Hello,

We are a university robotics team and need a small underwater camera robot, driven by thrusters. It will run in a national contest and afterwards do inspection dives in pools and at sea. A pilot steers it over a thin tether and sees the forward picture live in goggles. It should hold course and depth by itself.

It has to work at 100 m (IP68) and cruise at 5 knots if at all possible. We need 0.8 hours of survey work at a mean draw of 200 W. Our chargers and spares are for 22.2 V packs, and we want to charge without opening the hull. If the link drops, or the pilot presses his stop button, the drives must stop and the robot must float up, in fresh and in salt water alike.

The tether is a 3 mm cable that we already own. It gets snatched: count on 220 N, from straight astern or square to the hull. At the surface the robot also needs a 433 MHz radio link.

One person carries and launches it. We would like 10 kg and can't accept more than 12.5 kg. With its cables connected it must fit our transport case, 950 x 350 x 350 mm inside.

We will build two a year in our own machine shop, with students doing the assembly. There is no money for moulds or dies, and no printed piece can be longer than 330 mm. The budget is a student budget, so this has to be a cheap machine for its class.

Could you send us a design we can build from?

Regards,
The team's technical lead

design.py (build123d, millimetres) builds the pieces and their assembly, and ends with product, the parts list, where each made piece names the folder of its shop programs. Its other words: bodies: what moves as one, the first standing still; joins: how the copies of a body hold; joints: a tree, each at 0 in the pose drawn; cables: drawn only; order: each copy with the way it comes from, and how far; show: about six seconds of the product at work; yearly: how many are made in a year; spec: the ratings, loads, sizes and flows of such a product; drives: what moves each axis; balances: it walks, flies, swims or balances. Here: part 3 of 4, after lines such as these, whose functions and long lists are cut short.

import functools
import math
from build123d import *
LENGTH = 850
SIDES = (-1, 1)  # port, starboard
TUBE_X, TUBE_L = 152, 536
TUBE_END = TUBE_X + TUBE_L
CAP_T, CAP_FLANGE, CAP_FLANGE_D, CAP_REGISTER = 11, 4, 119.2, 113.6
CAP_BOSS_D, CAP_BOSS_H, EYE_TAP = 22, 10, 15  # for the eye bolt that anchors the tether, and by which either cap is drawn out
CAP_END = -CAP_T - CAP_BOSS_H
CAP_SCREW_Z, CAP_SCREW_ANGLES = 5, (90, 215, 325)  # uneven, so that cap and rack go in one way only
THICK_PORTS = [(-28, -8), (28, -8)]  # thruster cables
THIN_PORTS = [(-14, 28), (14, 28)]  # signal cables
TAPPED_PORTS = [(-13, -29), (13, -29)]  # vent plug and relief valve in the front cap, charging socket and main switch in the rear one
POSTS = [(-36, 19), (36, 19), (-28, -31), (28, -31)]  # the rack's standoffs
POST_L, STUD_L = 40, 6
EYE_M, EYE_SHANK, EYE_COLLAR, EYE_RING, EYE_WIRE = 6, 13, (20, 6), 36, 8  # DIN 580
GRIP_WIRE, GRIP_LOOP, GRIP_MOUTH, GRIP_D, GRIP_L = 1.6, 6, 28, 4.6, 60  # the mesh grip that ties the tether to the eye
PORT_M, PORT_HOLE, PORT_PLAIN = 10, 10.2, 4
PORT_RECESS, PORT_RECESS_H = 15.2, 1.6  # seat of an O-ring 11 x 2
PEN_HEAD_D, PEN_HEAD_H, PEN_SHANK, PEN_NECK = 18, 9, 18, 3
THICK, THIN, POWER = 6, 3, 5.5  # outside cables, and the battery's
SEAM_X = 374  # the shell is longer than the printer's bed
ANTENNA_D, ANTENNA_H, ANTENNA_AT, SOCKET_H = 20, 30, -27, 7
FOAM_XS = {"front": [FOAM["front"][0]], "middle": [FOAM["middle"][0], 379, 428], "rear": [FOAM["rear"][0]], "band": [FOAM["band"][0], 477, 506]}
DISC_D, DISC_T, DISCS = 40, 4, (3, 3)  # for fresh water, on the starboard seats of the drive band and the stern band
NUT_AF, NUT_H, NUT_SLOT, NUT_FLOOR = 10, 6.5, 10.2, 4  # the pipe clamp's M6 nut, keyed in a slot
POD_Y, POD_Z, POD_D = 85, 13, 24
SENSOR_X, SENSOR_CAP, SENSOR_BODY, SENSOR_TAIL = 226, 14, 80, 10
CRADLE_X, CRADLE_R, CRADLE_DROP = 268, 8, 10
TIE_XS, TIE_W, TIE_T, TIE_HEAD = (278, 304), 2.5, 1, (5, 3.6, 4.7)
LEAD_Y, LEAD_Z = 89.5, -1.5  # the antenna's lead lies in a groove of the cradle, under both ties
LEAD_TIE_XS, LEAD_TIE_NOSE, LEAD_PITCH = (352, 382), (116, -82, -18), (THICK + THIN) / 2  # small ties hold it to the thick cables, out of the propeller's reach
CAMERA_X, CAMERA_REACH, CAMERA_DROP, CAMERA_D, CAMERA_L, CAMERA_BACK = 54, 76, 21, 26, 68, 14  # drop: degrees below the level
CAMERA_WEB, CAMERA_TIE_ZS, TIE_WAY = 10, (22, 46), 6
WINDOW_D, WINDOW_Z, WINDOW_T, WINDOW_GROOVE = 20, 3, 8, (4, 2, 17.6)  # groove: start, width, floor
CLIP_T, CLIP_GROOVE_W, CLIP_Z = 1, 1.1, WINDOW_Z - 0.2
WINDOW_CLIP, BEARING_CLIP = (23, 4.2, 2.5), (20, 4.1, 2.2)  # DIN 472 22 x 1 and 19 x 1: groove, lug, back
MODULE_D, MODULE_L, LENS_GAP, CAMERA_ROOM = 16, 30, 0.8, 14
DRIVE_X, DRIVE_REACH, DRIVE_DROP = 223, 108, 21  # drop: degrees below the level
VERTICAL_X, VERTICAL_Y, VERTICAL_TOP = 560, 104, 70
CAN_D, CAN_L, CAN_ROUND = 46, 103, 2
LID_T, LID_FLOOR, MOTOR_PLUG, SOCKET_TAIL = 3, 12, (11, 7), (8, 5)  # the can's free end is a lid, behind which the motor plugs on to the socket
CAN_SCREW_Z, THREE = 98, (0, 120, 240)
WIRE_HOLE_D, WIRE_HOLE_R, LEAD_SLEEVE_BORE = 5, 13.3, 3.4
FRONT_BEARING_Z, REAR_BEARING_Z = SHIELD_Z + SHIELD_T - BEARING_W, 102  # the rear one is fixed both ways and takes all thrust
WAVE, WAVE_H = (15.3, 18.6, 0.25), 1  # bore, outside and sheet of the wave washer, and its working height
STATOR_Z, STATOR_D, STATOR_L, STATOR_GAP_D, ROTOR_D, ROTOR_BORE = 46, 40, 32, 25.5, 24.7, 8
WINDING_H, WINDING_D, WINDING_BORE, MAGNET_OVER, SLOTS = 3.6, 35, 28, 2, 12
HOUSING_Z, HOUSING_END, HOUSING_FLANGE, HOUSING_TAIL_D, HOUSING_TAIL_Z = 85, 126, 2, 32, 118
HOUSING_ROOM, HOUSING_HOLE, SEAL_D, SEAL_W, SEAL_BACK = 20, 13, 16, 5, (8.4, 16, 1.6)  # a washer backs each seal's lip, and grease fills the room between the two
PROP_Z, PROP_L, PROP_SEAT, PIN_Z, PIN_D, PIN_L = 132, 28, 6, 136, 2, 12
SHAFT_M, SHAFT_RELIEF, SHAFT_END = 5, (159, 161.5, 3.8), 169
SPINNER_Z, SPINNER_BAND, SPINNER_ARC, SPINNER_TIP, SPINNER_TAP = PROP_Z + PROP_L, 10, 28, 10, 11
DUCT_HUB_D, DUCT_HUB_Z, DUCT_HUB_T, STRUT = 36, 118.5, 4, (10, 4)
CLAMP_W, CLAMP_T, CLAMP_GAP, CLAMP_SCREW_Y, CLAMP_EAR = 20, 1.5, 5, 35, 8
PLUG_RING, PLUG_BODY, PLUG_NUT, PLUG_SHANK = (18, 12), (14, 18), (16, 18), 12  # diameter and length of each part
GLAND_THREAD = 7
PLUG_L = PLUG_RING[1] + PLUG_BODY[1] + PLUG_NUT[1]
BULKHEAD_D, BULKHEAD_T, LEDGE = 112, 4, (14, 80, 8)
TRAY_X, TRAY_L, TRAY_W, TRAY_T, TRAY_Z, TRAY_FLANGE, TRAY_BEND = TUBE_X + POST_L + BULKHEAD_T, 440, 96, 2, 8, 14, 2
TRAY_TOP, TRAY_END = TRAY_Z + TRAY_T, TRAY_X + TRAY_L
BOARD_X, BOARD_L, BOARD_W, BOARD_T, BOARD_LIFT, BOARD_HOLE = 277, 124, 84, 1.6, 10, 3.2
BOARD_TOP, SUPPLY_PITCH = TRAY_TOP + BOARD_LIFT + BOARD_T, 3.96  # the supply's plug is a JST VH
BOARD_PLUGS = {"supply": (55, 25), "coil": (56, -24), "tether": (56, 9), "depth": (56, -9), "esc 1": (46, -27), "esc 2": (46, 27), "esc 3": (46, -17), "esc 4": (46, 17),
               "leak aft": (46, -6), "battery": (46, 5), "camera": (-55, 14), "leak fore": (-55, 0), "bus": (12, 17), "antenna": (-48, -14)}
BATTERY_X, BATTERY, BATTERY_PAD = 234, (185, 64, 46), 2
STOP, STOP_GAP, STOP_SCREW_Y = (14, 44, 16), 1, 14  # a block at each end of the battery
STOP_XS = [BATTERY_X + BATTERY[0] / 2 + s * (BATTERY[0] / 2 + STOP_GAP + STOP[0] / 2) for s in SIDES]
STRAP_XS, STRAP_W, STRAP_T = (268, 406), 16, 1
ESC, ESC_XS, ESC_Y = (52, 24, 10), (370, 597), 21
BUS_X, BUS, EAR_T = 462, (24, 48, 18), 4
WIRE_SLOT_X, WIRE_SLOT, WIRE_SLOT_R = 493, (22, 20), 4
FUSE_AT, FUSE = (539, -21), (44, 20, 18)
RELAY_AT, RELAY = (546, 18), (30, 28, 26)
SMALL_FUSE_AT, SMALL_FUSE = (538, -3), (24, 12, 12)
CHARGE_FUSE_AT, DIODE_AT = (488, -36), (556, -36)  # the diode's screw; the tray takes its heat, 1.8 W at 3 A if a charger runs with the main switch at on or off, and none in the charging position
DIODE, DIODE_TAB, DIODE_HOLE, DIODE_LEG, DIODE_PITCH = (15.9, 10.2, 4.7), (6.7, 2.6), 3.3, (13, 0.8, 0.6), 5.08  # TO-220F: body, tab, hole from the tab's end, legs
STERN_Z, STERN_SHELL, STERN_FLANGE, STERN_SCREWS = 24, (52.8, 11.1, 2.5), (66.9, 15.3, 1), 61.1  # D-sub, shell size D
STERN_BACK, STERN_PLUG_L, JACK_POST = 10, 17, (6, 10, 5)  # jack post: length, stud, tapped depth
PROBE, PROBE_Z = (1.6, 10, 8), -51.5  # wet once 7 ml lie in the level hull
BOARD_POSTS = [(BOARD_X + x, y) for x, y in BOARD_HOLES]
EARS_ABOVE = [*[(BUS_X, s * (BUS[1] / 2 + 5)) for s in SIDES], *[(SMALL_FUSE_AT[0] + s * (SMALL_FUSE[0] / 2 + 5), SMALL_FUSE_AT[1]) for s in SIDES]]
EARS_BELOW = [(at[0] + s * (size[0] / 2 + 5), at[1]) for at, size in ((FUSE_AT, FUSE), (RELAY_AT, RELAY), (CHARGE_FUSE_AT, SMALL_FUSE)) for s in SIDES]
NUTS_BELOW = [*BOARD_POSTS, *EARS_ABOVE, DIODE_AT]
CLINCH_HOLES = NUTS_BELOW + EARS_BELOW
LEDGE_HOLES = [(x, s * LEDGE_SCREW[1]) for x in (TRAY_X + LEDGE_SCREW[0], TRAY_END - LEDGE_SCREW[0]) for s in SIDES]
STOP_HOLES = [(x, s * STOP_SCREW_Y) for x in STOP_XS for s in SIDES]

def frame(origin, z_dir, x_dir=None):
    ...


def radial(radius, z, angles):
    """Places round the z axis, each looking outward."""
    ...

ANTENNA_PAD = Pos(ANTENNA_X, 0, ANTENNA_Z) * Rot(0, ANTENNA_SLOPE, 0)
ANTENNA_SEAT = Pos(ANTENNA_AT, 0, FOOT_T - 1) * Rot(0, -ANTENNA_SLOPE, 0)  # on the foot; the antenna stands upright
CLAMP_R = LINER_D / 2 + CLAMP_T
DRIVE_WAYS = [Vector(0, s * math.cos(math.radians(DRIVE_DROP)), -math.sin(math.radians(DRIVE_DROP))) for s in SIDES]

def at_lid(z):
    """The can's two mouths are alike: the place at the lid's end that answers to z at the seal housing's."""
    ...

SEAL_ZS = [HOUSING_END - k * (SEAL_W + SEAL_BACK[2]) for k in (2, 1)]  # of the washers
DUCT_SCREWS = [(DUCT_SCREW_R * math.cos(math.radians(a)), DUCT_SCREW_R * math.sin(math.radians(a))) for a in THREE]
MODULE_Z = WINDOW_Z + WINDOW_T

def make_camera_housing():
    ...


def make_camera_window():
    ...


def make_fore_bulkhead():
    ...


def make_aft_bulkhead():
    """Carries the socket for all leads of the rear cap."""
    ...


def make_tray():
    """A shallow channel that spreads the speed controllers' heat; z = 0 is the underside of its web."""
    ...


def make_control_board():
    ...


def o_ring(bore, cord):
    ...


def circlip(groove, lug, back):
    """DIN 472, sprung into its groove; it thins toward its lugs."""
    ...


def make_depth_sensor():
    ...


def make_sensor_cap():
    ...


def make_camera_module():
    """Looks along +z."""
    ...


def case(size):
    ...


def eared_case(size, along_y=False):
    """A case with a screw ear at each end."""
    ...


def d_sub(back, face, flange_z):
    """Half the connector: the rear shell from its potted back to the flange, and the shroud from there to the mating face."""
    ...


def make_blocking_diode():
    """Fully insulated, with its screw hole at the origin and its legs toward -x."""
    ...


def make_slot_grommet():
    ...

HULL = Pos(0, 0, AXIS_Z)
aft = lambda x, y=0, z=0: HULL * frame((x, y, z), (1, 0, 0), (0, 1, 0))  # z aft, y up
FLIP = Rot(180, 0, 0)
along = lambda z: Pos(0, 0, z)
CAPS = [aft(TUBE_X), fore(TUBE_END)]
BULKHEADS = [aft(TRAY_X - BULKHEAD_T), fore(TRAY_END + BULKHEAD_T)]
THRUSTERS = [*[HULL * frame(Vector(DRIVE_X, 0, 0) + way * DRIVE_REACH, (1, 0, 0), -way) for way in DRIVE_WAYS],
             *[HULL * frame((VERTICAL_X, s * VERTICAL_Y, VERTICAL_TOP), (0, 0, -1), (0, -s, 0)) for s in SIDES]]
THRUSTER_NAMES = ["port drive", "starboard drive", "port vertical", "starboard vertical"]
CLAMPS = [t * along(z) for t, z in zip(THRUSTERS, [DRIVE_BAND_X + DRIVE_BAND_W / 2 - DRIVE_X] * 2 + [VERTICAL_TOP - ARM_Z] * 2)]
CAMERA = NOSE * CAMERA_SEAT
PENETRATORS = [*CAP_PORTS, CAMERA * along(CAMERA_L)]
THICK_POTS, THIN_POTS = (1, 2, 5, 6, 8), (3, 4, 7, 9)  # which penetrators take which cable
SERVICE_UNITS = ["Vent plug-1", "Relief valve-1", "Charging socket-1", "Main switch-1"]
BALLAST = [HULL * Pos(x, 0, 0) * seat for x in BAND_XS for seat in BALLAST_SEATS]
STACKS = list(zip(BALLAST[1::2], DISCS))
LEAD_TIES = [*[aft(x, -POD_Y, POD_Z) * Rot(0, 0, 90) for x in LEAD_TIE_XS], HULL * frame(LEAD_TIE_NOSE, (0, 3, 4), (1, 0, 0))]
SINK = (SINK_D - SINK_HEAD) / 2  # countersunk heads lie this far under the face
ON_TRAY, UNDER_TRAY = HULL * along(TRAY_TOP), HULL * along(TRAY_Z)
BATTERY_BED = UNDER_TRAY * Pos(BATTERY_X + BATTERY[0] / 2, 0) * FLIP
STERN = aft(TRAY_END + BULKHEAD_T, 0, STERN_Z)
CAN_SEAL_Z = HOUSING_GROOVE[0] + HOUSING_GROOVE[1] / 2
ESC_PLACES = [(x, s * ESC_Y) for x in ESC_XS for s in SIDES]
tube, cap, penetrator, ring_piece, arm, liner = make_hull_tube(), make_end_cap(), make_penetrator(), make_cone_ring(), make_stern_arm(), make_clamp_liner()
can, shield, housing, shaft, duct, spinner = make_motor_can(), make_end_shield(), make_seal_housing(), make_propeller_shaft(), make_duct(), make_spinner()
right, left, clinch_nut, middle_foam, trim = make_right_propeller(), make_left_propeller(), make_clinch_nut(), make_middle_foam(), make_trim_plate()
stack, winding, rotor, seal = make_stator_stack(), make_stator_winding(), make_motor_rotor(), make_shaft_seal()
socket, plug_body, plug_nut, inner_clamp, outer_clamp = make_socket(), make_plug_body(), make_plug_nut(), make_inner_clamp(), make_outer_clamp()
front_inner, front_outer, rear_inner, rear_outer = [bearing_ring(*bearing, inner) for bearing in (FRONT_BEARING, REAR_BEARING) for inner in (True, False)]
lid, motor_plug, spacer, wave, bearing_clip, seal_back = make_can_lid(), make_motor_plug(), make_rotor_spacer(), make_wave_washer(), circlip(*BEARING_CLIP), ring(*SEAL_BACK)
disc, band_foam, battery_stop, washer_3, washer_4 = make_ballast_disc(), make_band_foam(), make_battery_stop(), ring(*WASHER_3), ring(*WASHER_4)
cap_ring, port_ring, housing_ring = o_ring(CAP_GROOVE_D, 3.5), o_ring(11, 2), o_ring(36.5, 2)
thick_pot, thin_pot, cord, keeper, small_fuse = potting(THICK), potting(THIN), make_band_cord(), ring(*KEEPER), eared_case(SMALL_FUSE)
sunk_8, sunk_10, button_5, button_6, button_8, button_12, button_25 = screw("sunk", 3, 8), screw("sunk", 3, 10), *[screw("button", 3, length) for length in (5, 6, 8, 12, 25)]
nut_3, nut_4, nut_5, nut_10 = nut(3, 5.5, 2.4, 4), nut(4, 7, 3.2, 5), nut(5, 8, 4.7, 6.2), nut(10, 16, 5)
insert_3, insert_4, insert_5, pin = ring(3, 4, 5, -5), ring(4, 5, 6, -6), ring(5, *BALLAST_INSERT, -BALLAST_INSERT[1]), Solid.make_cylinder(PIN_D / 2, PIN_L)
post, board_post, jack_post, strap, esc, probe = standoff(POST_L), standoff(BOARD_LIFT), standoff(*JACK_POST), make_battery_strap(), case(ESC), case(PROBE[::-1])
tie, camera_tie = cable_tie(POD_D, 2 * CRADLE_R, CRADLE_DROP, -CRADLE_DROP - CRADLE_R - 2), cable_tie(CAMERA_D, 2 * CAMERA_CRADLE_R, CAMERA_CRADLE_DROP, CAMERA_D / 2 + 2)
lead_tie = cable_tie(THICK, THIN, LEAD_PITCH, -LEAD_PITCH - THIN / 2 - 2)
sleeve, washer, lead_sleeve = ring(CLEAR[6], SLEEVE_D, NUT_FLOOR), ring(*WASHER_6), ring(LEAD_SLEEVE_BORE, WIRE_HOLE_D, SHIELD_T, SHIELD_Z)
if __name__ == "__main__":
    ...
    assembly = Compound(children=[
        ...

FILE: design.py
        *[c * frame((-CLAMP_GAP / 2, -s * CLAMP_SCREW_Y, 0), (1, 0, 0)) * keeper for c, s in zip(CLAMPS, 2 * SIDES)],  # Screw keeper
        *[c * frame((CLAMP_GAP / 2 + CLAMP_T, s * CLAMP_SCREW_Y, 0), (1, 0, 0), (0, 0, 1)) * nut_5 for c in CLAMPS for s in SIDES],  # Clamp nut
        *[c * liner for c in CLAMPS],  # Clamp liner
        *[t * can for t in THRUSTERS],  # Motor can
        *[t * lid for t in THRUSTERS],  # Can lid
        *[t * p * sunk_8 for t in THRUSTERS for p in radial(CAN_D / 2 - SINK, at_lid(CAN_SCREW_Z), THREE)],  # Lid screw, thread lock
        *[t * shield for t in THRUSTERS],  # End shield
        *[t * Rot(0, 0, a) * Pos(WIRE_HOLE_R, 0) * lead_sleeve for t in THRUSTERS for a in THREE],  # Lead grommet
        *[t * along(FRONT_BEARING_Z - WAVE_H) * wave for t in THRUSTERS],  # Wave washer
        *[t * stack for t in THRUSTERS],  # Motor stator
        *[t * winding for t in THRUSTERS],  # Motor winding
        *[t * rotor for t in THRUSTERS],  # Motor rotor
        *[t * shaft for t in THRUSTERS],  # Propeller shaft
        *[t * spacer for t in THRUSTERS],  # Rotor spacer
        *[t * along(FRONT_BEARING_Z) * front_inner for t in THRUSTERS],  # Front bearing inner ring
        *[t * along(FRONT_BEARING_Z) * front_outer for t in THRUSTERS],  # Front bearing outer ring
        *[t * along(REAR_BEARING_Z) * rear_inner for t in THRUSTERS],  # Rear bearing inner ring
        *[t * along(REAR_BEARING_Z) * rear_outer for t in THRUSTERS],  # Rear bearing outer ring
        *[t * along(REAR_BEARING_Z - CLIP_GROOVE_W) * bearing_clip for t in THRUSTERS],  # Bearing circlip
        *[t * housing for t in THRUSTERS],  # Seal housing
        *[t * along(z) * housing_ring for t in THRUSTERS for z in (CAN_SEAL_Z, at_lid(CAN_SEAL_Z))],  # Can O-ring
        *[t * along(z) * seal_back for t in THRUSTERS for z in SEAL_ZS],  # Seal washer
        *[t * along(z + SEAL_BACK[2]) * seal for t in THRUSTERS for z in SEAL_ZS],  # Shaft seal
        *[t * p * sunk_8 for t in THRUSTERS for p in radial(CAN_D / 2 - SINK, CAN_SCREW_Z, THREE)],  # Can screw, thread lock
        *[t * duct for t in THRUSTERS],  # Duct
        *[t * Pos(x, y, HOUSING_END + DUCT_HUB_T - SINK) * sunk_10 for t in THRUSTERS for x, y in DUCT_SCREWS],  # Duct screw, thread lock
        *[t * along(PROP_Z) * washer for t in THRUSTERS],  # Propeller washer
        *[t * frame((-PIN_L / 2, 0, PIN_Z), (1, 0, 0)) * pin for t in THRUSTERS],  # Drive pin
        *[t * right for t in THRUSTERS[0::2]],  # Right-hand propeller
        *[t * left for t in THRUSTERS[1::2]],  # Left-hand propeller
        *[t * spinner for t in THRUSTERS],  # Spinner
        *[t * FLIP * socket for t in THRUSTERS],  # Connector socket
        *[t * FLIP * motor_plug for t in THRUSTERS],  # Motor plug
        *[t * FLIP * plug_body for t in THRUSTERS],  # Connector plug
        *[t * FLIP * plug_nut for t in THRUSTERS],  # Connector gland
        aft(SENSOR_X, -POD_Y, POD_Z) * make_depth_sensor(),  # Depth sensor-1
        aft(SENSOR_X, -POD_Y, POD_Z) * make_sensor_cap(),  # Depth sensor cap-1
        *[aft(x, -POD_Y, POD_Z) * tie for x in TIE_XS],  # Cable tie
        *[p * lead_tie for p in LEAD_TIES],  # Lead tie
        *[CAMERA * along(z) * camera_tie for z in CAMERA_TIE_ZS],  # Camera tie
        CAMERA * make_camera_housing(),  # Camera housing-1
        CAMERA * along(WINDOW_Z) * make_camera_window(),  # Camera window-1
        CAMERA * along(WINDOW_Z + WINDOW_GROOVE[0] + WINDOW_GROOVE[1] / 2) * o_ring(17.3, 1.5),  # Window O-ring-1
        CAMERA * along(CLIP_Z - CLIP_T) * circlip(*WINDOW_CLIP),  # Window circlip-1
        CAMERA * along(MODULE_Z + LENS_GAP) * FLIP * make_camera_module(),  # Camera module-1
        *[CAPS[0] * Pos(x, y) * post for x, y in POSTS],  # Rack standoff
        BULKHEADS[0] * make_fore_bulkhead(),  # Fore bulkhead-1
        BULKHEADS[1] * make_aft_bulkhead(),  # Aft bulkhead-1
        STERN * d_sub(-STERN_BACK, 4, 0),  # Stern socket-1
        STERN * d_sub(STERN_PLUG_L, 4, STERN_FLANGE[2] + JACK_POST[0]),  # Stern plug-1
        *[STERN * Pos(s * STERN_SCREWS / 2, 0, STERN_FLANGE[2]) * Rot(0, 0, 30) * jack_post for s in SIDES],  # Jack post
        *[STERN * Pos(s * STERN_SCREWS / 2, 0, 2 * STERN_FLANGE[2] + JACK_POST[0]) * button_5 for s in SIDES],  # Plug screw
        *[STERN * Pos(s * STERN_SCREWS / 2, 0, -BULKHEAD_T) * FLIP * Rot(0, 0, 30) * nut_3 for s in SIDES],  # Socket nut
        *[BULKHEADS[0] * Pos(x, y, BULKHEAD_T) * button_8 for x, y in POSTS],  # Bulkhead screw
        *[UNDER_TRAY * Pos(x, y) * insert_3 for x, y in LEDGE_HOLES],  # Ledge insert
        UNDER_TRAY * make_tray(),  # Tray-1
        *[p * clinch_nut for p in (*[UNDER_TRAY * Pos(x, y) * FLIP for x, y in NUTS_BELOW], *[ON_TRAY * Pos(x, y) for x, y in EARS_BELOW])],  # Clinch nut
        UNDER_TRAY * Pos(WIRE_SLOT_X, 0) * make_slot_grommet(),  # Slot grommet-1
        *[ON_TRAY * Pos(x, y) * button_6 for x, y in LEDGE_HOLES],  # Tray screw
        *[ON_TRAY * Pos(x, y) * board_post for x, y in BOARD_POSTS],  # Board standoff
        ON_TRAY * Pos(BOARD_X, 0, BOARD_LIFT) * make_control_board(),  # Control board-1
        *[HULL * Pos(x, y, BOARD_TOP) * button_6 for x, y in BOARD_POSTS],  # Board screw
        BATTERY_BED * case((*BATTERY[:2], BATTERY_PAD)),  # Battery pad-1
        BATTERY_BED * along(BATTERY_PAD) * case(BATTERY),  # Battery-1
        *[UNDER_TRAY * Pos(x, 0) * strap for x in STRAP_XS],  # Battery strap
        *[UNDER_TRAY * Pos(x, 0) * FLIP * battery_stop for x in STOP_XS],  # Battery stop
        *[ON_TRAY * Pos(x, y) * button_25 for x, y in STOP_HOLES],  # Stop screw
        *[UNDER_TRAY * Pos(x, y, -STOP[2]) * FLIP * nut_3 for x, y in STOP_HOLES],  # Stop nut
        *[ON_TRAY * Pos(x, y) * esc for x, y in ESC_PLACES],  # Speed controller
        ON_TRAY * Pos(BUS_X, 0) * eared_case(BUS, True),  # Distribution block-1
        ON_TRAY * Pos(*SMALL_FUSE_AT) * small_fuse,  # Control fuse-1
        UNDER_TRAY * Pos(*CHARGE_FUSE_AT) * FLIP * small_fuse,  # Charge fuse-1
        ON_TRAY * Pos(*DIODE_AT) * make_blocking_diode(),  # Blocking diode-1
        ON_TRAY * Pos(*DIODE_AT, DIODE_TAB[1]) * button_8,  # Diode screw-1
        UNDER_TRAY * Pos(*FUSE_AT) * FLIP * eared_case(FUSE),  # Main fuse-1
        UNDER_TRAY * Pos(*RELAY_AT) * FLIP * eared_case(RELAY),  # Power relay-1
        *[p * along(EAR_T) * button_8 for p in (*[ON_TRAY * Pos(x, y) for x, y in EARS_ABOVE], *[UNDER_TRAY * Pos(x, y) * FLIP for x, y in EARS_BELOW])],  # Switchgear screw
        *[b * Pos(0, PROBE_Z, BULKHEAD_T) * Rot(0, 0, 90) * probe for b in BULKHEADS],  # Leak probe
    ])

# ---------------------------------------------------------------- wiring

def lead(d, finish, *corners, sweep=0, place=HULL, then=None):
    """A cable along corner points; each bend takes the room that its two legs leave, up to sweep or five diameters. It may run on as another lead."""
    points = [(place * Pos(c)).position for c in corners]
    legs = [b - a for a, b in zip(points, points[1:])]
    room = [leg.length if k in (0, len(legs) - 1) else leg.length / 2 for k, leg in enumerate(legs)]
    way = [(points[0], legs[0])]
    for k, corner in enumerate(points[1:-1]):
        a, b, reach = legs[k].normalized(), legs[k + 1].normalized(), min(room[k], room[k + 1], sweep or 5 * d)
        crown = corner + (b - a).normalized() * reach * math.tan(math.radians(a.get_angle(b)) / 4)
        way += [(corner - a * reach, a), (crown, a + b), (corner + b * reach, b)]
    way.append((points[-1], legs[-1]))
    way = [w for k, w in enumerate(way) if k == len(way) - 1 or (w[0] - way[k + 1][0]).length > 0.5]
    through = [["hull", [round(v, 2) for v in p], [round(v, 3) for v in t.normalized()]] for p, t in way]
    return {"d": d, "finish": finish, "through": through + (then["through"][1:] if then else [])}


def to_board(plug, height, shift=0):
    """The last two corners of a lead that comes down on a plug of the control board."""
    x, y = BOARD_PLUGS[plug]
    return (BOARD_X + x, y + shift, height), (BOARD_X + x, y + shift, BOARD_TOP)


BLACK, RED, PALE = "black rubber", "red plastic", "#dfe8e6 plastic"
FORE_HEAD, AFT_HEAD = TUBE_X - CAP_T - PEN_HEAD_H, TUBE_END + CAP_T + PEN_HEAD_H
(THICK_Y, THICK_Z), (THIN_Y, THIN_Z) = THICK_PORTS[1], THIN_PORTS[1]
PLUG_X, PLUG_Y, PLUG_Z = DRIVE_X - PLUG_L, DRIVE_WAYS[1].Y * DRIVE_REACH, DRIVE_WAYS[1].Z * DRIVE_REACH
ESC_Z, ESC_TOP, BUS_TOP, BATTERY_END = TRAY_TOP + 4.5, TRAY_TOP + ESC[2], TRAY_TOP + BUS[2], BATTERY_X + BATTERY[0]
FUSE_ENDS, RELAY_ENDS = [[at[0] + s * size[0] / 2 for s in SIDES] for at, size in ((FUSE_AT, FUSE), (RELAY_AT, RELAY))]
AFT_SHANK, (SERVICE_Y, SERVICE_Z) = TUBE_END + CAP_T - PEN_SHANK, TAPPED_PORTS[1]
SOCKET_END, PLUG_END = TRAY_END + BULKHEAD_T - STERN_BACK, TRAY_END + BULKHEAD_T + STERN_PLUG_L
SMALL_FUSE_ENDS, SMALL_FUSE_Y = [SMALL_FUSE_AT[0] + s * SMALL_FUSE[0] / 2 for s in SIDES], SMALL_FUSE_AT[1]
CHARGE_FUSE_ENDS, CHARGE_Y = [CHARGE_FUSE_AT[0] + s * SMALL_FUSE[0] / 2 for s in SIDES], CHARGE_FUSE_AT[1]
ANODE, CATHODE = [(DIODE_AT[0] + DIODE_HOLE - DIODE[0] - DIODE_LEG[0] + 2, DIODE_AT[1] + s * DIODE_PITCH / 2, TRAY_TOP + DIODE_TAB[1] + DIODE_LEG[2]) for s in SIDES]  # soldered and sleeved
GRIP_X = TUBE_END - CAP_END + EYE_RING - EYE_WIRE + GRIP_MOUTH
CAMERA_LEAD = CAMERA.position - HULL.position + Vector(MODULE_Z + MODULE_L + LENS_GAP, 0, 0)
BESIDE_Y = LEAD_PITCH - POD_Y  # the antenna's lead, where it is tied to the depth sensor's cable
polar = lambda r, degrees, z: (r * math.cos(math.radians(degrees)), r * math.sin(math.radians(degrees)), z)
aft_shank = lambda y, z: lead(THIN, BLACK, (AFT_HEAD, y, z), (AFT_SHANK, y, z))
ANTENNA_LEAD = (ANTENNA_PAD * ANTENNA_SEAT * Pos(ANTENNA_D / 2, 0, SOCKET_H + 3)).position

# Each of these runs in one piece through a penetrator
through_cables = [
    *[lead(THICK, BLACK, (PLUG_X, s * PLUG_Y, PLUG_Z), *loop, (112, s * THICK_Y, THICK_Z), (FORE_HEAD, s * THICK_Y, THICK_Z), sweep=40,
           then=lead(THICK, BLACK, (FORE_HEAD, s * THICK_Y, THICK_Z), (166, s * THICK_Y, THICK_Z), (186, s * ESC_Y, ESC_Z), (ESC_XS[0] - ESC[0] / 2, s * ESC_Y, ESC_Z), sweep=9))
      for s, loop in zip(SIDES, ([(145, -PLUG_Y, PLUG_Z), (71, -127, -54), (113, -70, -91), (117, -96, THICK_Z)],
                                 [(140, PLUG_Y, PLUG_Z), (52, 146, 40), (10, 78, 34), (66, 84, 4), (117, 92, THICK_Z)]))],
    *[lead(THICK, BLACK, (VERTICAL_X, s * VERTICAL_Y, VERTICAL_TOP + PLUG_L), (VERTICAL_X, s * VERTICAL_Y, arch), (606, s * 101, arch - 4), (636, s * 98, 60), (640, s * 98, THICK_Z), (728, s * 88, THICK_Z),
           (728, s * THICK_Y, THICK_Z), (AFT_HEAD, s * THICK_Y, THICK_Z), sweep=40, then=aft_shank(s * THICK_Y, THICK_Z)) for s, arch in zip(SIDES, (139, 168))],
    lead(THICK, BLACK, (SENSOR_X + SENSOR_CAP + SENSOR_BODY + 1.5 * SENSOR_TAIL, -POD_Y, POD_Z), (400, -POD_Y, POD_Z), (520, -75, 11), (610, -74, 9), (741, -90, -3), (741, -30, -3), (738, -THIN_Y, THIN_Z),
         (AFT_HEAD, -THIN_Y, THIN_Z), sweep=40, then=aft_shank(-THIN_Y, THIN_Z)),
    lead(THIN, BLACK, tuple(ANTENNA_LEAD), (596, 0, ANTENNA_LEAD.Z), (590, -30, 104), (554, -56, 85), (508, -71, 59), (449, -76, 42), (402, BESIDE_Y, POD_Z), (376, BESIDE_Y, POD_Z), sweep=40,
         then=lead(THIN, BLACK, (376, BESIDE_Y, POD_Z), (346, BESIDE_Y, POD_Z), (338, -78, 3), (329, -LEAD_Y, LEAD_Z), (CRADLE_X - 8, -LEAD_Y, LEAD_Z), (235, -74, -13), sweep=6,
                   then=lead(THIN, BLACK, (235, -74, -13), (215, -67, -15), (170, -67, -10), (140, -81, -10), (121, -83, -11), (111, -88, -19), (66, -80, -12), (58, -78, -58), (103, -78, -104), (127, -74, -72), (127, -74, -9),
                             (127, -36, -9), (120, -THIN_Y, THIN_Z), (FORE_HEAD, -THIN_Y, THIN_Z), sweep=40, then=lead(THIN, BLACK, (FORE_HEAD, -THIN_Y, THIN_Z), (190, -THIN_Y, THIN_Z), (205, -THIN_Y, 35), *to_board("antenna", 35))))),
    lead(THIN, BLACK, tuple(CAMERA_LEAD), (200, CAMERA_LEAD.Y, CAMERA_LEAD.Z), (203, 75, 70), (148, 75, 82), (106, 75, 74), (85, 75, 56), (85, 75, 30), (127, 75, 8), (127, 70, -9), (127, 36, -9),  # its loop lets the nose come off
         (120, THIN_Y, THIN_Z), (FORE_HEAD, THIN_Y, THIN_Z), sweep=40, then=lead(THIN, BLACK, (FORE_HEAD, THIN_Y, THIN_Z), (190, THIN_Y, THIN_Z), (205, THIN_Y, 35), *to_board("camera", 35))),
    lead(THIN, PALE, (LENGTH + 45, -50, -110), (LENGTH + 2, 0, 0), (GRIP_X, 0, 0), sweep=9,  # the tether, from the pilot's console; slack between its grip and the potting
         then=lead(THIN, PALE, (GRIP_X, 0, 0), (GRIP_X - 12, 0, 0), (GRIP_X - 12, THIN_Y, 38), (722, THIN_Y, THIN_Z), (AFT_SHANK, THIN_Y, THIN_Z), sweep=12)),
]
# From the rear cap to the stern plug, with the jackets stripped; the loops let the cap stand 90 off and 40 down, where a straight driver passes over it to the plug's screws.
# The thick ones, 142 and 147 long, go taut first, at 114; the thin ones are 180 long and more
service_loops = [
    *[lead(3.5, BLACK, (AFT_SHANK, s * THICK_Y, THICK_Z), (668, s * THICK_Y, THICK_Z), (668, s * 6, THICK_Z), (668, s * 6, -32), (668, s * 32, -32), (668, s * 46, 8), (668, s * 19, STERN_Z),
           (PLUG_END, s * 19, STERN_Z)) for s in SIDES],
    *[lead(2.6, finish, (AFT_SHANK, s * THIN_Y, THIN_Z), (672, s * THIN_Y, THIN_Z), (672, s * 36, 26), (672, s * 42, -2), (672, s * 36, -22), (672, s * 9, -22), (672, s * 9, STERN_Z), (PLUG_END, s * 9, STERN_Z))
      for s, finish in zip(SIDES, (BLACK, PALE))],
    *[lead(1.6, finish, (AFT_SHANK, s * SERVICE_Y + k * 1.5, SERVICE_Z), (676, s * SERVICE_Y + k * 1.5, SERVICE_Z), (676, s * SERVICE_Y + k * 1.5, -43), (663 + s * k, s * SERVICE_Y + k * 1.5, -43),
           *[(663 + s * k, s * y, z) for y, z in ((35, -32), (47, -6), (40, 12), (20, 12), (20, -14))], (663 + s * k, s * 3 + k * 1.5, -14), (663 + s * k, s * 3 + k * 1.5, STERN_Z),
           (PLUG_END, s * 3 + k * 1.5, STERN_Z))
      for s, pair in zip(SIDES, ((RED, RED), (RED, BLACK))) for k, finish in zip(SIDES, pair)],  # main switch, charging socket
]
inside_cables = [
    *[lead(1.6, finish, polar(2.5, -130, PLUG_SHANK + MOTOR_PLUG[1]), polar(2.5, -130, 27), polar(9.5, -90, 27), polar(10, -60, 14), polar(WINDING_BORE / 2, 0, 14), polar(WINDING_BORE / 2, 0, STATOR_Z - WINDING_H),
           place=t * Rot(0, 0, a)) for t in THRUSTERS for a, finish in zip(THREE, ("blue plastic", "green plastic", "white plastic"))],  # their slack lets the lid stand 40 off
    lead(POWER, RED, (BATTERY_END, FUSE_AT[1], -26), (479, FUSE_AT[1], -26), (501, FUSE_AT[1], -4), (FUSE_ENDS[0], FUSE_AT[1], -4)),
    lead(POWER, RED, (FUSE_ENDS[1], FUSE_AT[1], -4), (587, FUSE_AT[1], -4), (587, RELAY_AT[1], -4), (RELAY_ENDS[1], RELAY_AT[1], -4)),
    lead(POWER, RED, (RELAY_ENDS[0], 12, -11), (489, 5, -11), (489, 5, 45), (455, 5, 45), (455, 5, BUS_TOP)),
    lead(POWER, BLACK, (BATTERY_END, -5, -20), (489, -5, -20), (489, -5, 45), (455, -5, 45), (455, -5, BUS_TOP)),
    *[lead(2.6, finish, (BUS_X + k * BUS[0] / 2, s * ESC_Y, z), (x - k * ESC[0] / 2, s * ESC_Y, z))
      for k, x in zip(SIDES, ESC_XS) for s in SIDES for finish, z in ((BLACK, ESC_Z + 0.5), (RED, ESC_Z + 3.5))],
    *[lead(3.5, BLACK, (586, s * ESC_Y, ESC_TOP), (586, s * ESC_Y, 34), (618, s * ESC_Y, 26), (SOCKET_END, s * ESC_Y, 26)) for s in SIDES],
    *[lead(THIN, finish, (SOCKET_END, s * 11, 26), (612, s * 11, 26), (580, s * 11, 39), *to_board(plug, 39)) for s, finish, plug in zip(SIDES, (BLACK, PALE), ("depth", "tether"))],
    lead(1.6, RED, (521, FUSE_AT[1] + FUSE[1] / 2, -7), (521, -4, -7), (501, -6, -7), (501, -6, 18), (SMALL_FUSE_ENDS[0], SMALL_FUSE_Y, 18)),
    lead(1.6, RED, (SMALL_FUSE_ENDS[1], SMALL_FUSE_Y, 18), (600, SMALL_FUSE_Y, 18), (615, SMALL_FUSE_Y, 22), (SOCKET_END, SMALL_FUSE_Y, 22)),
    lead(1.6, RED, (FUSE_ENDS[0], -28, -1), (512, -28, -1), (505, CHARGE_Y, -1), (CHARGE_FUSE_ENDS[1], CHARGE_Y, -1)),
    lead(1.6, RED, (CHARGE_FUSE_ENDS[0], CHARGE_Y, -1), (466, CHARGE_Y, -1), (466, 0, -1), (484.5, 0, -1), (484.5, 0, 24), (484.5, -14, 24), (505, CATHODE[1], 24), (*CATHODE[:2], 24), CATHODE),
    lead(1.6, RED, ANODE, (*ANODE[:2], 26), (556, ANODE[1], 26), (590, -6, 24), (605, -6, 22), (SOCKET_END, -6, 22)),
    lead(1.6, RED, (AFT_SHANK, -SERVICE_Y, SERVICE_Z + 2.5), (676, -SERVICE_Y, SERVICE_Z + 2.5), (676, SERVICE_Y - 1.5, SERVICE_Z + 2.5),
         (AFT_SHANK, SERVICE_Y - 1.5, SERVICE_Z + 2.5)),  # in the rear cap, from the main switch's charging contact to the charging socket's plus
    lead(2, "orange plastic", (460, 13, BUS_TOP), (460, 13, 34), (305, 13, 34), *to_board("bus", 34)),
    lead(1.6, RED, (SOCKET_END, 3, 22), (590, 3, 22), (560, 22, 35), (400, 23, 42), *to_board("supply", 42, -SUPPLY_PITCH / 2)),
    lead(1.6, BLACK, (SOCKET_END, 0, 26), (570, 0, 26), (520, 13, 23), (BUS_X + BUS[0] / 2, 13, 23)),
    lead(1.6, BLACK, (468, 17, BUS_TOP), (468, 17, 33), (440, 25.5, 33), (400, 25.5, 42), (355, 25.5, 42), *to_board("supply", 42, SUPPLY_PITCH / 2)),
    lead(2, "yellow plastic", (RELAY_ENDS[0], 7, -2), (496, -6, -2), (496, -6, 30), (482, -24, 33), *to_board("coil", 33)),
    *[lead(2, "white plastic", (x, s * y, ESC_TOP), (x, s * y, z), *to_board(f"esc {k + (s > 0)}", z)) for x, y, z, k in ((ESC_XS[0], 28, 45, 1), (ESC_XS[1], 17, 43, 3)) for s in SIDES],
    lead(2, "green plastic", (BATTERY_END, 8, -36), (501, 8, -36), (501, 0, -20), (501, 0, 51), *to_board("battery", 51)),
    lead(2, "blue plastic", (TRAY_X + PROBE[0], 0, PROBE_Z), (212, 0, PROBE_Z), (212, 0, -13), (180, 0, -13), (180, 0, 34), *to_board("leak fore", 34)),
    lead(2, "blue plastic", (TRAY_END - PROBE[0], 0, PROBE_Z), (496, 0, PROBE_Z), (496, 0, 47), (430, 0, 47), *to_board("leak aft", 47)),
]


# ---------------------------------------------------------------- order of assembly

def copies(name, *numbers):
    return [f"{name}-{k}" for k in numbers]


def share(name, unit, each):
    """The copies of a piece that belong to one of several like units."""
    return copies(name, *range((unit - 1) * each + 1, unit * each + 1))


def put(names, way=None, travel=30):
    step = {"put": [names] if isinstance(names, str) else names}
    return step if way is None else {**step, "from": [round(v, 6) for v in way], "travel": travel}


def laid(names, how):
    return {**put(names), "in_place": how}


def heading(place, way=(0, 0, 1)):
    return (place * Pos(way)).position - place.position


def potted(k):
    pot = f"Thick cable potting-{THICK_POTS.index(k) + 1}" if k in THICK_POTS else f"Thin cable potting-{THIN_POTS.index(k) + 1}"
    return f"Penetrator-{k}", pot


def penetrator_steps(k):
    bolt, pot = potted(k)
    return [put(f"Port O-ring-{k}", heading(PENETRATORS[k - 1]), 10), put(bolt, heading(PENETRATORS[k - 1])), laid(pot, "poured")]


def cap_steps(k):
    inward = heading(CAPS[k - 1])
    ports, units = range(4 * k - 3, 4 * k + 1), (2 * k - 1, 2 * k)
    return [put(f"End cap-{k}"), laid(share("Cap O-ring", k, 2), "opened"), *[step for p in ports for step in penetrator_steps(p)], put(copies("Penetrator nut", *ports), inward, 40),
            *[step for u in units for step in (put(f"Port O-ring-{9 + u}", -inward, 10), put(SERVICE_UNITS[u - 1], -inward))], put(copies("Port lock nut", *[u - 1 for u in units if u > 1]), inward, 40)]


def thruster_steps(k):
    t = THRUSTERS[k - 1]
    back = heading(t)
    bearing = lambda end: [f"{end} bearing inner ring-{k}", f"{end} bearing outer ring-{k}"]
    screws = lambda name: [put(copy, heading(t * p), 12) for copy, p in zip(share(name, k, 3), radial(1, 0, THREE))]
    return [
        put(f"Motor can-{k}"), put(f"End shield-{k}", back, 80), put(share("Lead grommet", k, 3), back, 80), put(f"Wave washer-{k}", back, 80), put([f"Motor stator-{k}", f"Motor winding-{k}"], back, 70),
        {"group": f"rotor {k}", "steps": [
            put(f"Seal housing-{k}"), laid(f"Can O-ring-{2 * k - 1}", "opened"), put(bearing("Rear"), -back), put(f"Bearing circlip-{k}", -back), put(f"Propeller shaft-{k}", back, 100),
            put(f"Rotor spacer-{k}", -back, 75), put(f"Motor rotor-{k}", -back, 55), put(bearing("Front"), -back, 15),
            *[put(name, back, 60) for pair in zip(share("Seal washer", k, 2), share("Shaft seal", k, 2)) for name in pair]]},
        put(f"@rotor {k}", back, 80), *screws("Can screw, thread lock"),
        {"group": f"lid {k}", "steps": [put(f"Can lid-{k}"), laid(f"Can O-ring-{2 * k}", "opened"), put(f"Port O-ring-{13 + k}", -back, 10),
                                        put([f"Connector socket-{k}", f"Connector plug-{k}", f"Connector gland-{k}"], -back),
                                        put(f"Motor plug-{k}", back, 15)]},
        put(f"@lid {k}", -back), *screws("Lid screw, thread lock"),
        put(f"Duct-{k}", back, 60), put(share("Duct screw, thread lock", k, 3), back, 50), put(f"Propeller washer-{k}", back, 50), put(f"Drive pin-{k}", heading(t, (1, 0, 0)), 12),
        put(PROPELLERS[k - 1], back, 50), put(f"Spinner-{k}", back, 20), put(f"Clamp liner-{k}", -back, 170)]


def ballast_steps(k):
    out, first = heading(STACKS[k - 1][0]), sum(DISCS[:k - 1])
    return [*[put(f"Ballast disc-{first + n + 1}", out, 10) for n in range(DISCS[k - 1])], put(f"Ballast screw, thread lock-{k}", out)]


def ballast_inserts(*numbers):
    return [put(f"Ballast insert-{k}", heading(BALLAST[k - 1]), 12) for k in numbers]


def clamp_steps(k):
    inward = heading(CLAMPS[k - 1], (1, 0, 0))
    return [{"group": f"thruster {k}", "steps": thruster_steps(k)}, put(f"@thruster {k}", -inward, 80),
            {"group": f"outer clamp {k}", "steps": [put(f"Outer clamp-{k}"), put(share("Clamp screw", k, 2), -inward, 20), put(f"Screw keeper-{k}", inward, 20)]},
            put(f"@outer clamp {k}", -inward, 40), put(share("Clamp nut", k, 2), inward, 9)]


def saddle_steps(k):
    inward = heading(CLAMPS[k - 1], (1, 0, 0))
    return [*[put(f"Saddle sleeve-{k}", inward, 20)] * (k < 3), put(f"Inner clamp-{k}", -inward, 15), put(f"Saddle washer-{k}", inward, 20), put(f"Saddle screw, thread lock-{k}", inward, 25)]


PROPELLERS = ["Right-hand propeller-1", "Left-hand propeller-1", "Right-hand propeller-2", "Left-hand propeller-2"]
AHEAD, ASTERN, PORT, STARBOARD, ABOVE, BELOW = (-1, 0, 0), (1, 0, 0), (0, -1, 0), (0, 1, 0), (0, 0, 1), (0, 0, -1)
FOUR = (1, 2, 3, 4)
CLINCH_NUTS = share("Clinch nut", 1, len(CLINCH_HOLES))
BULKHEAD_COPIES = ["Fore bulkhead-1", "Aft bulkhead-1"]
FOAM_BLOCKS = {f"{which.capitalize()} foam-{k}": "Front fairing-1" if x < SEAM_X else "Rear fairing-1" for which, xs in FOAM_XS.items() for k, x in enumerate(xs, 1)}
order = [
    put("Hull tube-1"),
    {"group": "drive band", "steps": [put("Drive band-1"), put("Band insert-1", PORT, 10), put("Band insert-2", STARBOARD, 10), *ballast_inserts(1, 2), laid(share("Band cord", 1, 2), "wound"),
                                      *saddle_steps(1), *saddle_steps(2)]},
    put("@drive band", AHEAD, 180),
    {"group": "stern band", "steps": [put("Stern band-1"), put(copies("Band insert", 3, 5, 6), PORT, 10), put(copies("Band insert", 4, 7, 8), STARBOARD, 10), *ballast_inserts(3, 4),
                                      laid(share("Band cord", 2, 2), "wound")]},
    put("@stern band", ASTERN, 220), put(share("Band washer", 1, 4), PORT, 5), put(copies("Band screw", *FOUR), PORT, 55), put(share("Band washer", 2, 4), STARBOARD, 12), put(copies("Band nut", *FOUR), STARBOARD, 12),
    *[step for k, way in ((1, PORT), (2, STARBOARD)) for step in (
        {"group": f"arm {k}", "steps": [put(f"Stern arm-{k}"), *saddle_steps(k + 2)]}, put(f"@arm {k}", way), put(share("Arm screw, thread lock", k, 2), way, 20))],
    {"group": "rack", "steps": [
        *cap_steps(1), put(copies("Rack standoff", *FOUR), ASTERN, 40),
        {"group": "fore bulkhead", "steps": [put("Fore bulkhead-1"), put(share("Ledge insert", 1, 2), ABOVE, 10), put("Leak probe-1", ASTERN, 10)]},
        put("@fore bulkhead", ASTERN, 20), put(copies("Bulkhead screw", *FOUR), ASTERN, 20),
        {"group": "tray", "steps": [
            put("Tray-1"), put(CLINCH_NUTS[:len(NUTS_BELOW)], BELOW, 10), put(CLINCH_NUTS[len(NUTS_BELOW):], ABOVE, 10), laid("Slot grommet-1", "opened"),  # squeezed into its slot
            put(copies("Battery stop", 1, 2), BELOW), put(copies("Stop screw", *FOUR), ABOVE), put(copies("Stop nut", *FOUR), BELOW, 12),
            put("Battery pad-1", BELOW), put("Battery-1", BELOW), laid(copies("Battery strap", 1, 2), "tied"), put(["Main fuse-1", "Power relay-1", "Charge fuse-1"], BELOW),
            put(copies("Switchgear screw", *range(5, 11)), BELOW), put("Blocking diode-1", ABOVE), put("Diode screw-1", ABOVE),
            put([*copies("Speed controller", *FOUR), "Distribution block-1", "Control fuse-1"], ABOVE), put(copies("Switchgear screw", *FOUR), ABOVE), put(copies("Board standoff", *FOUR), ABOVE, 12),
            put("Control board-1", ABOVE), put(copies("Board screw", *FOUR), ABOVE, 12)]},
        put("@tray", ASTERN), put(share("Tray screw", 1, 2), ABOVE, 9),
        {"group": "aft bulkhead", "steps": [put("Aft bulkhead-1"), put(share("Ledge insert", 2, 2), ABOVE, 10), put("Leak probe-2", AHEAD, 10),
                                            put("Stern socket-1", ASTERN), put(copies("Jack post", 1, 2), ASTERN, 15), put(copies("Socket nut", 1, 2), AHEAD, 10)]},
        put("@aft bulkhead", ASTERN), put(share("Tray screw", 2, 2), ABOVE, 12)]},
    put("@rack", AHEAD, 500),
    # The rear cap is built with its leads and plug; it waits behind the tube on its service loops while the plug is screwed fast.
    {"group": "rear cap", "steps": [*cap_steps(2), put("Tether eye, thread lock-1", ASTERN), laid("Tether grip-1", "threaded")]},
    put("Stern plug-1", ASTERN, 60), put(copies("Plug screw", 1, 2), ASTERN, 50), put("@rear cap", ASTERN, 40),
    *[put(name, heading(c * p), 12) for k, c in enumerate(CAPS, 1) for name, p in zip(share("Cap screw", k, 3), radial(1, 0, CAP_SCREW_ANGLES))],
    # Each ring goes on before its cone, with the cap's cables drawn through it; the cone's open notches then pass over the cables.
    put("Cone ring-1", AHEAD, 70), {"group": "nose", "steps": [put("Nose cone-1"), put("Nose foam-1", ASTERN, 150)]}, put("@nose", AHEAD, 40),
    put(share("Ring washer", 1, 3), PORT, 5), put(copies("Nose ring screw", 1, 2, 3), PORT, 20), put(share("Ring washer", 2, 3), STARBOARD, 10),
    put("Cone ring-2", ASTERN, 160), {"group": "tail", "steps": [put("Tail cone-1"), put("Tail foam-1", AHEAD, 160)]}, put("@tail", ASTERN, 140),
    put("Trim plate-1", PORT, 10), put(copies("Tail ring screw", *FOUR), PORT), put("Trim spacer-1", STARBOARD, 25), put("Trim plate-2", STARBOARD, 15),
    put(copies("Ring nut", *range(1, 8)), STARBOARD, 10),
    {"group": "fairing", "steps": [put("Rear fairing-1"), put("Front fairing-1", AHEAD, 10), put(list(FOAM_BLOCKS), BELOW, 140), put(copies("Foot insert", 1, 2), heading(ANTENNA_PAD), 10), put("Antenna foot-1", ABOVE),
                                   put(copies("Foot screw", 1, 2), heading(ANTENNA_PAD), 15), put("Antenna-1", ABOVE, 15)]},
    put("@fairing", ABOVE, 140), put(copies("Fairing screw, thread lock", 1, 3), PORT, 20), put(copies("Fairing screw, thread lock", 2, 4), STARBOARD, 20),
    *[step for k in FOUR for step in clamp_steps(k)],
    {"group": "camera", "steps": [put("Camera housing-1"), put("Camera module-1", AHEAD, 50), {"group": "window", "steps": [put("Camera window-1"), laid("Window O-ring-1", "opened")]},
                                  put("@window", AHEAD, 15), put("Window circlip-1", AHEAD, 10), *penetrator_steps(9)]},
    put("@camera", heading(CAMERA, (0, 1, 0))), laid(copies("Camera tie", 1, 2), "tied"),
    put(["Depth sensor-1", "Depth sensor cap-1"], ABOVE, 120), laid(copies("Cable tie", 1, 2), "tied"), laid(copies("Lead tie", 1, 2, 3), "tied"), *ballast_steps(1), *ballast_steps(2),
]


# ---------------------------------------------------------------- product

def made(folder, material, finish, **more):
    return {"folder": folder, "material": material, "finish": finish, **more}


def bought(name, material, finish, grams, **more):
    return {"bought": name, "material": material, "finish": finish, "grams": grams, **more}


def stainless(name):
    return {"bought": name, "material": STAINLESS, "finish": "stainless steel"}


def thread(male, d, pitch, start, end):
    return {"male": male, "d": d, "pitch": pitch, "from": list(start), "to": list(end)}


def standoff_threads(length, stud=STUD_L, tapped=STUD_L):
    return [thread(True, 3, 0.5, (0, 0, 0), (0, 0, -stud)), thread(False, 3, 0.5, (0, 0, length), (0, 0, length - tapped))]


ALUMINIUM, STAINLESS, WHITE, BLACK_ALU = "aluminium 6061-T6", "stainless steel 316", "#eeeeea plastic", "#101114 anodised"
MOTOR = "frameless brushless motor 40 x 32, bore 8, 24 V, 0.4 N m, 4000 rpm, 170 W, sensorless"
CONNECTOR = "underwater connector M10, 3 poles, 15 A, 20 bar, with keyed inner plug"
SENSOR = "submersible level transmitter 0 to 100 m, 4 to 20 mA, 24 V"
STERN_CONNECTOR = "mixed D-sub connector pair 24W7, 7 x 20 A and 17 x 5 A, with potted backs"
PIPE_CLAMP = "stainless pipe clamp 52 mm with M6 nut"
PORT_THREAD = thread(True, PORT_M, 1.5, (0, 0, -PEN_NECK), (0, 0, -PEN_SHANK))
GLAND_ENDS = (0, 0, PLUG_L - PLUG_NUT[1]), (0, 0, PLUG_L - PLUG_NUT[1] + GLAND_THREAD)
RATED_NM, PEAK_NM, RPM = 0.4, 0.65, 3700  # the peak is that of the controllers' 15 A limit, the speed that of 22.2 V

product = {
    "name": "Underwater camera robot with four ducted thrusters",
    "yearly": 2,
    "pieces": {
        "Hull tube": made("hull_tube", ALUMINIUM, "#d9dbd6 paint"),
        "End cap": made("end_cap", ALUMINIUM, "aluminium", threads=[thread(False, EYE_M, 1, (0, 0, CAP_END), (0, 0, CAP_END + EYE_TAP)),
                                                                    *[thread(False, PORT_M, 1.5, (x, y, PORT_PLAIN - CAP_T), (x, y, 0)) for x, y in TAPPED_PORTS]]),
        "Penetrator": made("penetrator", ALUMINIUM, "#b8202a anodised", threads=[PORT_THREAD]),
        "Vent plug": made("vent_plug", ALUMINIUM, "#b8202a anodised", threads=[PORT_THREAD]),
        "Nose cone": made("nose_cone", "PA12", WHITE),
        "Tail cone": made("tail_cone", "PA12", WHITE),
        "Cone ring": made("cone_ring", "PA12", WHITE),
        "Trim plate": made("trim_plate", STAINLESS, "black paint"),
        "Front fairing": made("front_fairing", "PA12", "#eceef2 plastic"),
        "Rear fairing": made("rear_fairing", "PA12", "#eceef2 plastic"),
        # The floats are rigid closed-cell PVC foam of 200 kg/m3, not soft foam
        "Front foam": made("front_foam", "foam", "#e3c85a plastic"),
        "Middle foam": made("middle_foam", "foam", "#e3c85a plastic"),
        "Rear foam": made("rear_foam", "foam", "#e3c85a plastic"),
        "Band foam": made("band_foam", "foam", "#e3c85a plastic"),
        "Nose foam": made("nose_foam", "foam", "#e3c85a plastic"),
        "Tail foam": made("tail_foam", "foam", "#e3c85a plastic"),
        "Antenna foot": made("antenna_foot", "PA12", "black plastic"),
        "Drive band": made("drive_band", "PA12", WHITE),
        "Stern band": made("stern_band", "PA12", WHITE),
        "Ballast disc": made("ballast_disc", STAINLESS, "stainless steel"),
        "Stern arm": made("stern_arm", ALUMINIUM, "aluminium"),
        "Clamp liner": made("clamp_liner", "PA12", WHITE),
        "Motor can": made("motor_can", ALUMINIUM, BLACK_ALU),
        "Can lid": made("can_lid", ALUMINIUM, BLACK_ALU, threads=[thread(False, PORT_M, 1.5, (0, 0, PORT_RECESS_H), (0, 0, LID_FLOOR))]),
        "Rotor spacer": made("rotor_spacer", STAINLESS, "stainless steel"),  # of the shaft's own steel, so that damp in the can finds no galvanic pair
        "End shield": made("end_shield", ALUMINIUM, "aluminium"),
        "Seal housing": made("seal_housing", ALUMINIUM, BLACK_ALU),
        "Propeller shaft": made("propeller_shaft", STAINLESS, "stainless steel", threads=[thread(True, SHAFT_M, 0.8, (0, 0, SHAFT_RELIEF[1]), (0, 0, SHAFT_END))]),
        "Duct": made("duct", "PA12", "black plastic"),
        "Right-hand propeller": made("right_propeller", "PA12", "black plastic"),
        "Left-hand propeller": made("left_propeller", "PA12", "black plastic"),
        "Spinner": made("spinner", ALUMINIUM, BLACK_ALU, threads=[thread(False, SHAFT_M, 0.8, (0, 0, SPINNER_Z), (0, 0, SPINNER_Z + SPINNER_TAP))]),
        "Camera housing": made("camera_housing", ALUMINIUM, "aluminium", threads=[thread(False, PORT_M, 1.5, (0, 0, CAMERA_L - PORT_PLAIN), (0, 0, CAMERA_L - CAMERA_BACK))]),
        "Camera window": made("camera_window", "acrylic", "clear"),
        "Fore bulkhead": made("fore_bulkhead", "PA12", WHITE),
        "Aft bulkhead": made("aft_bulkhead", "PA12", WHITE),
        "Tray": made("tray", "aluminium 5052-H32", "aluminium"),
        "Battery stop": made("battery_stop", "PA12", WHITE),
        "Control board": made("control_board", "FR4", "green"),
        "Motor stator": bought(MOTOR, "laminated silicon steel", "steel", 130),
        "Motor winding": bought(MOTOR, "copper", "copper", 44),
        "Motor rotor": bought(MOTOR, "steel ring with neodymium magnets", "nickel", 108),
        **{f"{end} bearing {part} ring": {"bought": name} for end, name in (("Front", "BEARING 626"), ("Rear", "BEARING 698")) for part in ("inner", "outer")},
        "Bearing circlip": bought("bore circlip DIN 472 19 x 1, groove 20 x 1.1", "spring steel", "blackened spring steel", 0.8, flexible=True),
        "Wave washer": bought("wave spring washer for bearing 626, 18.6 x 15.3 x 0.25, 25 N", "spring steel", "bright steel", 0.172, flexible=True),
        "Shaft seal": bought("rotary shaft seal for pressure, PTFE lip in a rubber jacket, 8 x 16 x 5, 25 bar, 5 m/s", "rubber FKM", "black rubber", 1.5),
        "Seal washer": {"bought": "NYLON M8"},
        "Lead grommet": bought("silicone sleeve 3.4 x 5, 9 long", "silicone", "white rubber", 0.1),
        "Drive pin": stainless("ISO2338 2x12"),  # h8: it slides out, so that the duct and the seals can come off
        "Connector socket": bought(CONNECTOR, "PA6-GF30", "#1f62c4 plastic", 8, threads=[thread(True, PORT_M, 1.5, (0, 0, -1), (0, 0, -PLUG_SHANK))]),
        "Motor plug": bought(CONNECTOR, "PA6-GF30", "black plastic", 2),
        "Connector plug": bought(CONNECTOR, "PA6-GF30", "black plastic", 6, threads=[thread(True, PORT_M, 1, *GLAND_ENDS)]),
        "Connector gland": bought(CONNECTOR, "PA6-GF30", "#1f62c4 plastic", 3, threads=[thread(False, PORT_M, 1, *GLAND_ENDS)]),
        "Inner clamp": bought(PIPE_CLAMP, STAINLESS, "stainless steel", 28, threads=[thread(False, 6, 1, (CLAMP_R + NUT_H, 0, 0), (CLAMP_R, 0, 0))]),
        "Outer clamp": bought(PIPE_CLAMP + ", outer half", STAINLESS, "stainless steel", 24),
        "Screw keeper": bought("retaining washer for M5, 16 x 2", "HDPE", "#a3242c plastic", 0.35),
        "Depth sensor": bought(SENSOR, STAINLESS, "stainless steel", 170),
        "Depth sensor cap": bought(SENSOR, "acetal (POM)", "#3a4654 plastic", 7),
        "Camera module": bought("16 mm bullet camera module with lens, 5 V 0.6 W", "ABS", "black plastic", 14),
        "Window circlip": bought("bore circlip DIN 472 22 x 1, groove 23 x 1.1", "stainless spring steel 301", "stainless steel", 1, flexible=True),
        "Antenna": bought("potted stub antenna 433 MHz", "ABS", "black plastic", 16),
        "Main switch": bought("sealed rotary changeover switch M10, three positions: on, off, charge, 30 V 5 A, 30 bar", "aluminium", "black paint", 16, threads=[PORT_THREAD]),
        "Charging socket": bought("underwater socket M10, 2 poles, 30 V 5 A, 30 bar, with sealing cap", "aluminium", "black paint", 18, threads=[PORT_THREAD]),
        "Relief valve": bought("pressure relief valve M10 for battery housings, opens outward at 0.3 bar, shut to 30 bar", "aluminium", "black paint", 14, threads=[PORT_THREAD]),
        "Battery": bought("lithium polymer battery 6S, 22.2 V 9 Ah 200 Wh, with 80 A protection, balancer and thermistor", "lithium cells", "blue plastic", 1180),
        "Battery pad": bought("self-adhesive non-slip battery pad 185 x 64 x 2", "rubber EPDM", "black rubber", 12),
        "Battery strap": bought("hook-and-loop strap 16 x 300", "webbing", "black fabric", 4, flexible=True),
        "Speed controller": bought("reversible brushless speed controller 6S 30 A with current sensor, limit set to 15 A", "FR4", "red plastic", 30),
        "Distribution block": bought("fused distribution block, 2 poles, 100 A, with four mini blade fuses 15 A 32 V and one of 2 A", "PA6", "grey plastic", 53),
        "Main fuse": bought("MIDI fuse 70 A 58 V in its holder", "PA6", "black plastic", 30),
        "Control fuse": bought("mini blade fuse 5 A 32 V in its holder", "PA6", "black plastic", 7),
        "Charge fuse": bought("mini blade fuse 7.5 A 32 V in its holder", "PA6", "black plastic", 7),
        "Blocking diode": bought("Schottky diode STPS8H100FP, 100 V 8 A, TO-220F, insulated", "epoxy resin and copper", "black plastic", 2),
        "Stern socket": bought(STERN_CONNECTOR, "tinned steel and PBT", "nickel", 30),
        "Stern plug": bought(STERN_CONNECTOR, "tinned steel and PBT", "grey plastic", 28),
        "Slot grommet": bought("oblong grommet 22 x 20 for 2 mm sheet", "rubber EPDM", "black rubber", 0.7),
        "Tether eye, thread lock": bought("eye bolt M6, 75 kg, stainless A4", STAINLESS, "stainless steel", 45, threads=[thread(True, EYE_M, 1, (0, 0, 0), (0, 0, -EYE_SHANK))]),
        "Tether grip": bought("wire mesh cable grip with loop, for 3 mm cable, 600 N", STAINLESS, "stainless steel", 4),
        "Trim spacer": bought("stainless spacer 3.2 x 8 x 12", STAINLESS, "stainless steel", 4),
        "Power relay": bought("power relay 24 V coil 1.6 W, 70 A", "PA6", "black plastic", 42),
        "Leak probe": bought("self-adhesive leak probe, 5 V", "FR4", "green", 0.6),
        "Thick cable potting": bought("epoxy potting compound, round a 6 mm cable", "epoxy resin", "white plastic", 0.8),
        "Thin cable potting": bought("epoxy potting compound, round a 3 mm cable", "epoxy resin", "white plastic", 1.4),
        **{name: bought("cable tie 2.5 x 160, nylon, 80 N", "pa66", "natural white nylon", 0.4, flexible=True) for name in ("Cable tie", "Camera tie")},
        "Lead tie": bought("cable tie 2.5 x 100, nylon, 80 N", "pa66", "black plastic", 0.25, flexible=True),
        # The O-rings are drawn round, at the diameter to which their grooves stretch them
        "Cap O-ring": {"bought": "ORING 105x3.5", "material": "rubber NBR"},
        "Port O-ring": {"bought": "ORING 11x2", "material": "rubber NBR"},
        "Can O-ring": {"bought": "ORING 36x2", "material": "rubber NBR"},
        "Window O-ring": {"bought": "ORING 17x1.5", "material": "rubber NBR"},
        "Rack standoff": bought("stainless hexagon spacer M3 x 40 with stud", STAINLESS, "stainless steel", 8.9, threads=standoff_threads(POST_L)),
        "Board standoff": bought("stainless hexagon spacer M3 x 10 with stud", STAINLESS, "stainless steel", 2.2, threads=standoff_threads(BOARD_LIFT)),
        "Jack post": bought("stainless hexagon spacer M3 x 6 with stud", STAINLESS, "stainless steel", 1.6, threads=standoff_threads(*JACK_POST)),
        "Saddle sleeve": bought("knurled compression limiter M6, 9 x 4", STAINLESS, "stainless steel", 0.9),
        "Band cord": bought("round rubber cord 3.5, 70 Shore A, 376 long", "rubber EPDM", "black rubber", 4.2),
        "Band insert": {"bought": "INSERT M4x6"},
        "Ballast insert": {"bought": "INSERT M5x8"},
        "Lid screw, thread lock": {**stainless("ISO10642 M3x8"), "finish": "blackened steel"},
        **{name: {"bought": "INSERT M3x5"} for name in ("Foot insert", "Ledge insert")},
        **{name: stainless(kind) for kind, names in {
            "ISO10642 M3x8": ["Cap screw", "Can screw, thread lock"], "ISO10642 M3x10": ["Duct screw, thread lock"], "ISO4762 M3x18": ["Nose ring screw"], "ISO4762 M3x25": ["Tail ring screw"],
            "ISO4762 M4x10": ["Arm screw, thread lock"], "ISO4762 M4x50": ["Band screw"], "ISO7380 M3x6": ["Tray screw", "Board screw"], "ISO7380 M3x8": ["Bulkhead screw", "Switchgear screw", "Diode screw"],
            "ISO7380 M3x5": ["Plug screw"], "ISO7380 M3x12": ["Foot screw"], "ISO7380 M3x25": ["Stop screw"], "ISO7380 M5x20": ["Ballast screw, thread lock"], "ISO7089 M3": ["Ring washer"], "ISO7089 M4": ["Band washer"],
            "ISO7380 M4x8": ["Fairing screw, thread lock"], "ISO7380 M6x12": ["Saddle screw, thread lock"], "ISO7089 M6": ["Saddle washer", "Propeller washer"], "ISO7045 M5x16": ["Clamp screw"],
            "CLINCH M3": ["Clinch nut"], "ISO10511 M3": ["Ring nut", "Socket nut", "Stop nut"], "ISO10511 M4": ["Band nut"], "ISO7040 M5": ["Clamp nut"],
            "ISO4035 M10": ["Penetrator nut", "Port lock nut"]}.items() for name in names},
    },
    "bodies": {"hull": ["Hull tube-1"], **{f"{name} rotor": [f"Propeller shaft-{k}", f"Motor rotor-{k}", f"Rotor spacer-{k}", f"Front bearing inner ring-{k}", f"Rear bearing inner ring-{k}",
                                                             f"Propeller washer-{k}", f"Drive pin-{k}", PROPELLERS[k - 1], f"Spinner-{k}"] for k, name in enumerate(THRUSTER_NAMES, 1)}},
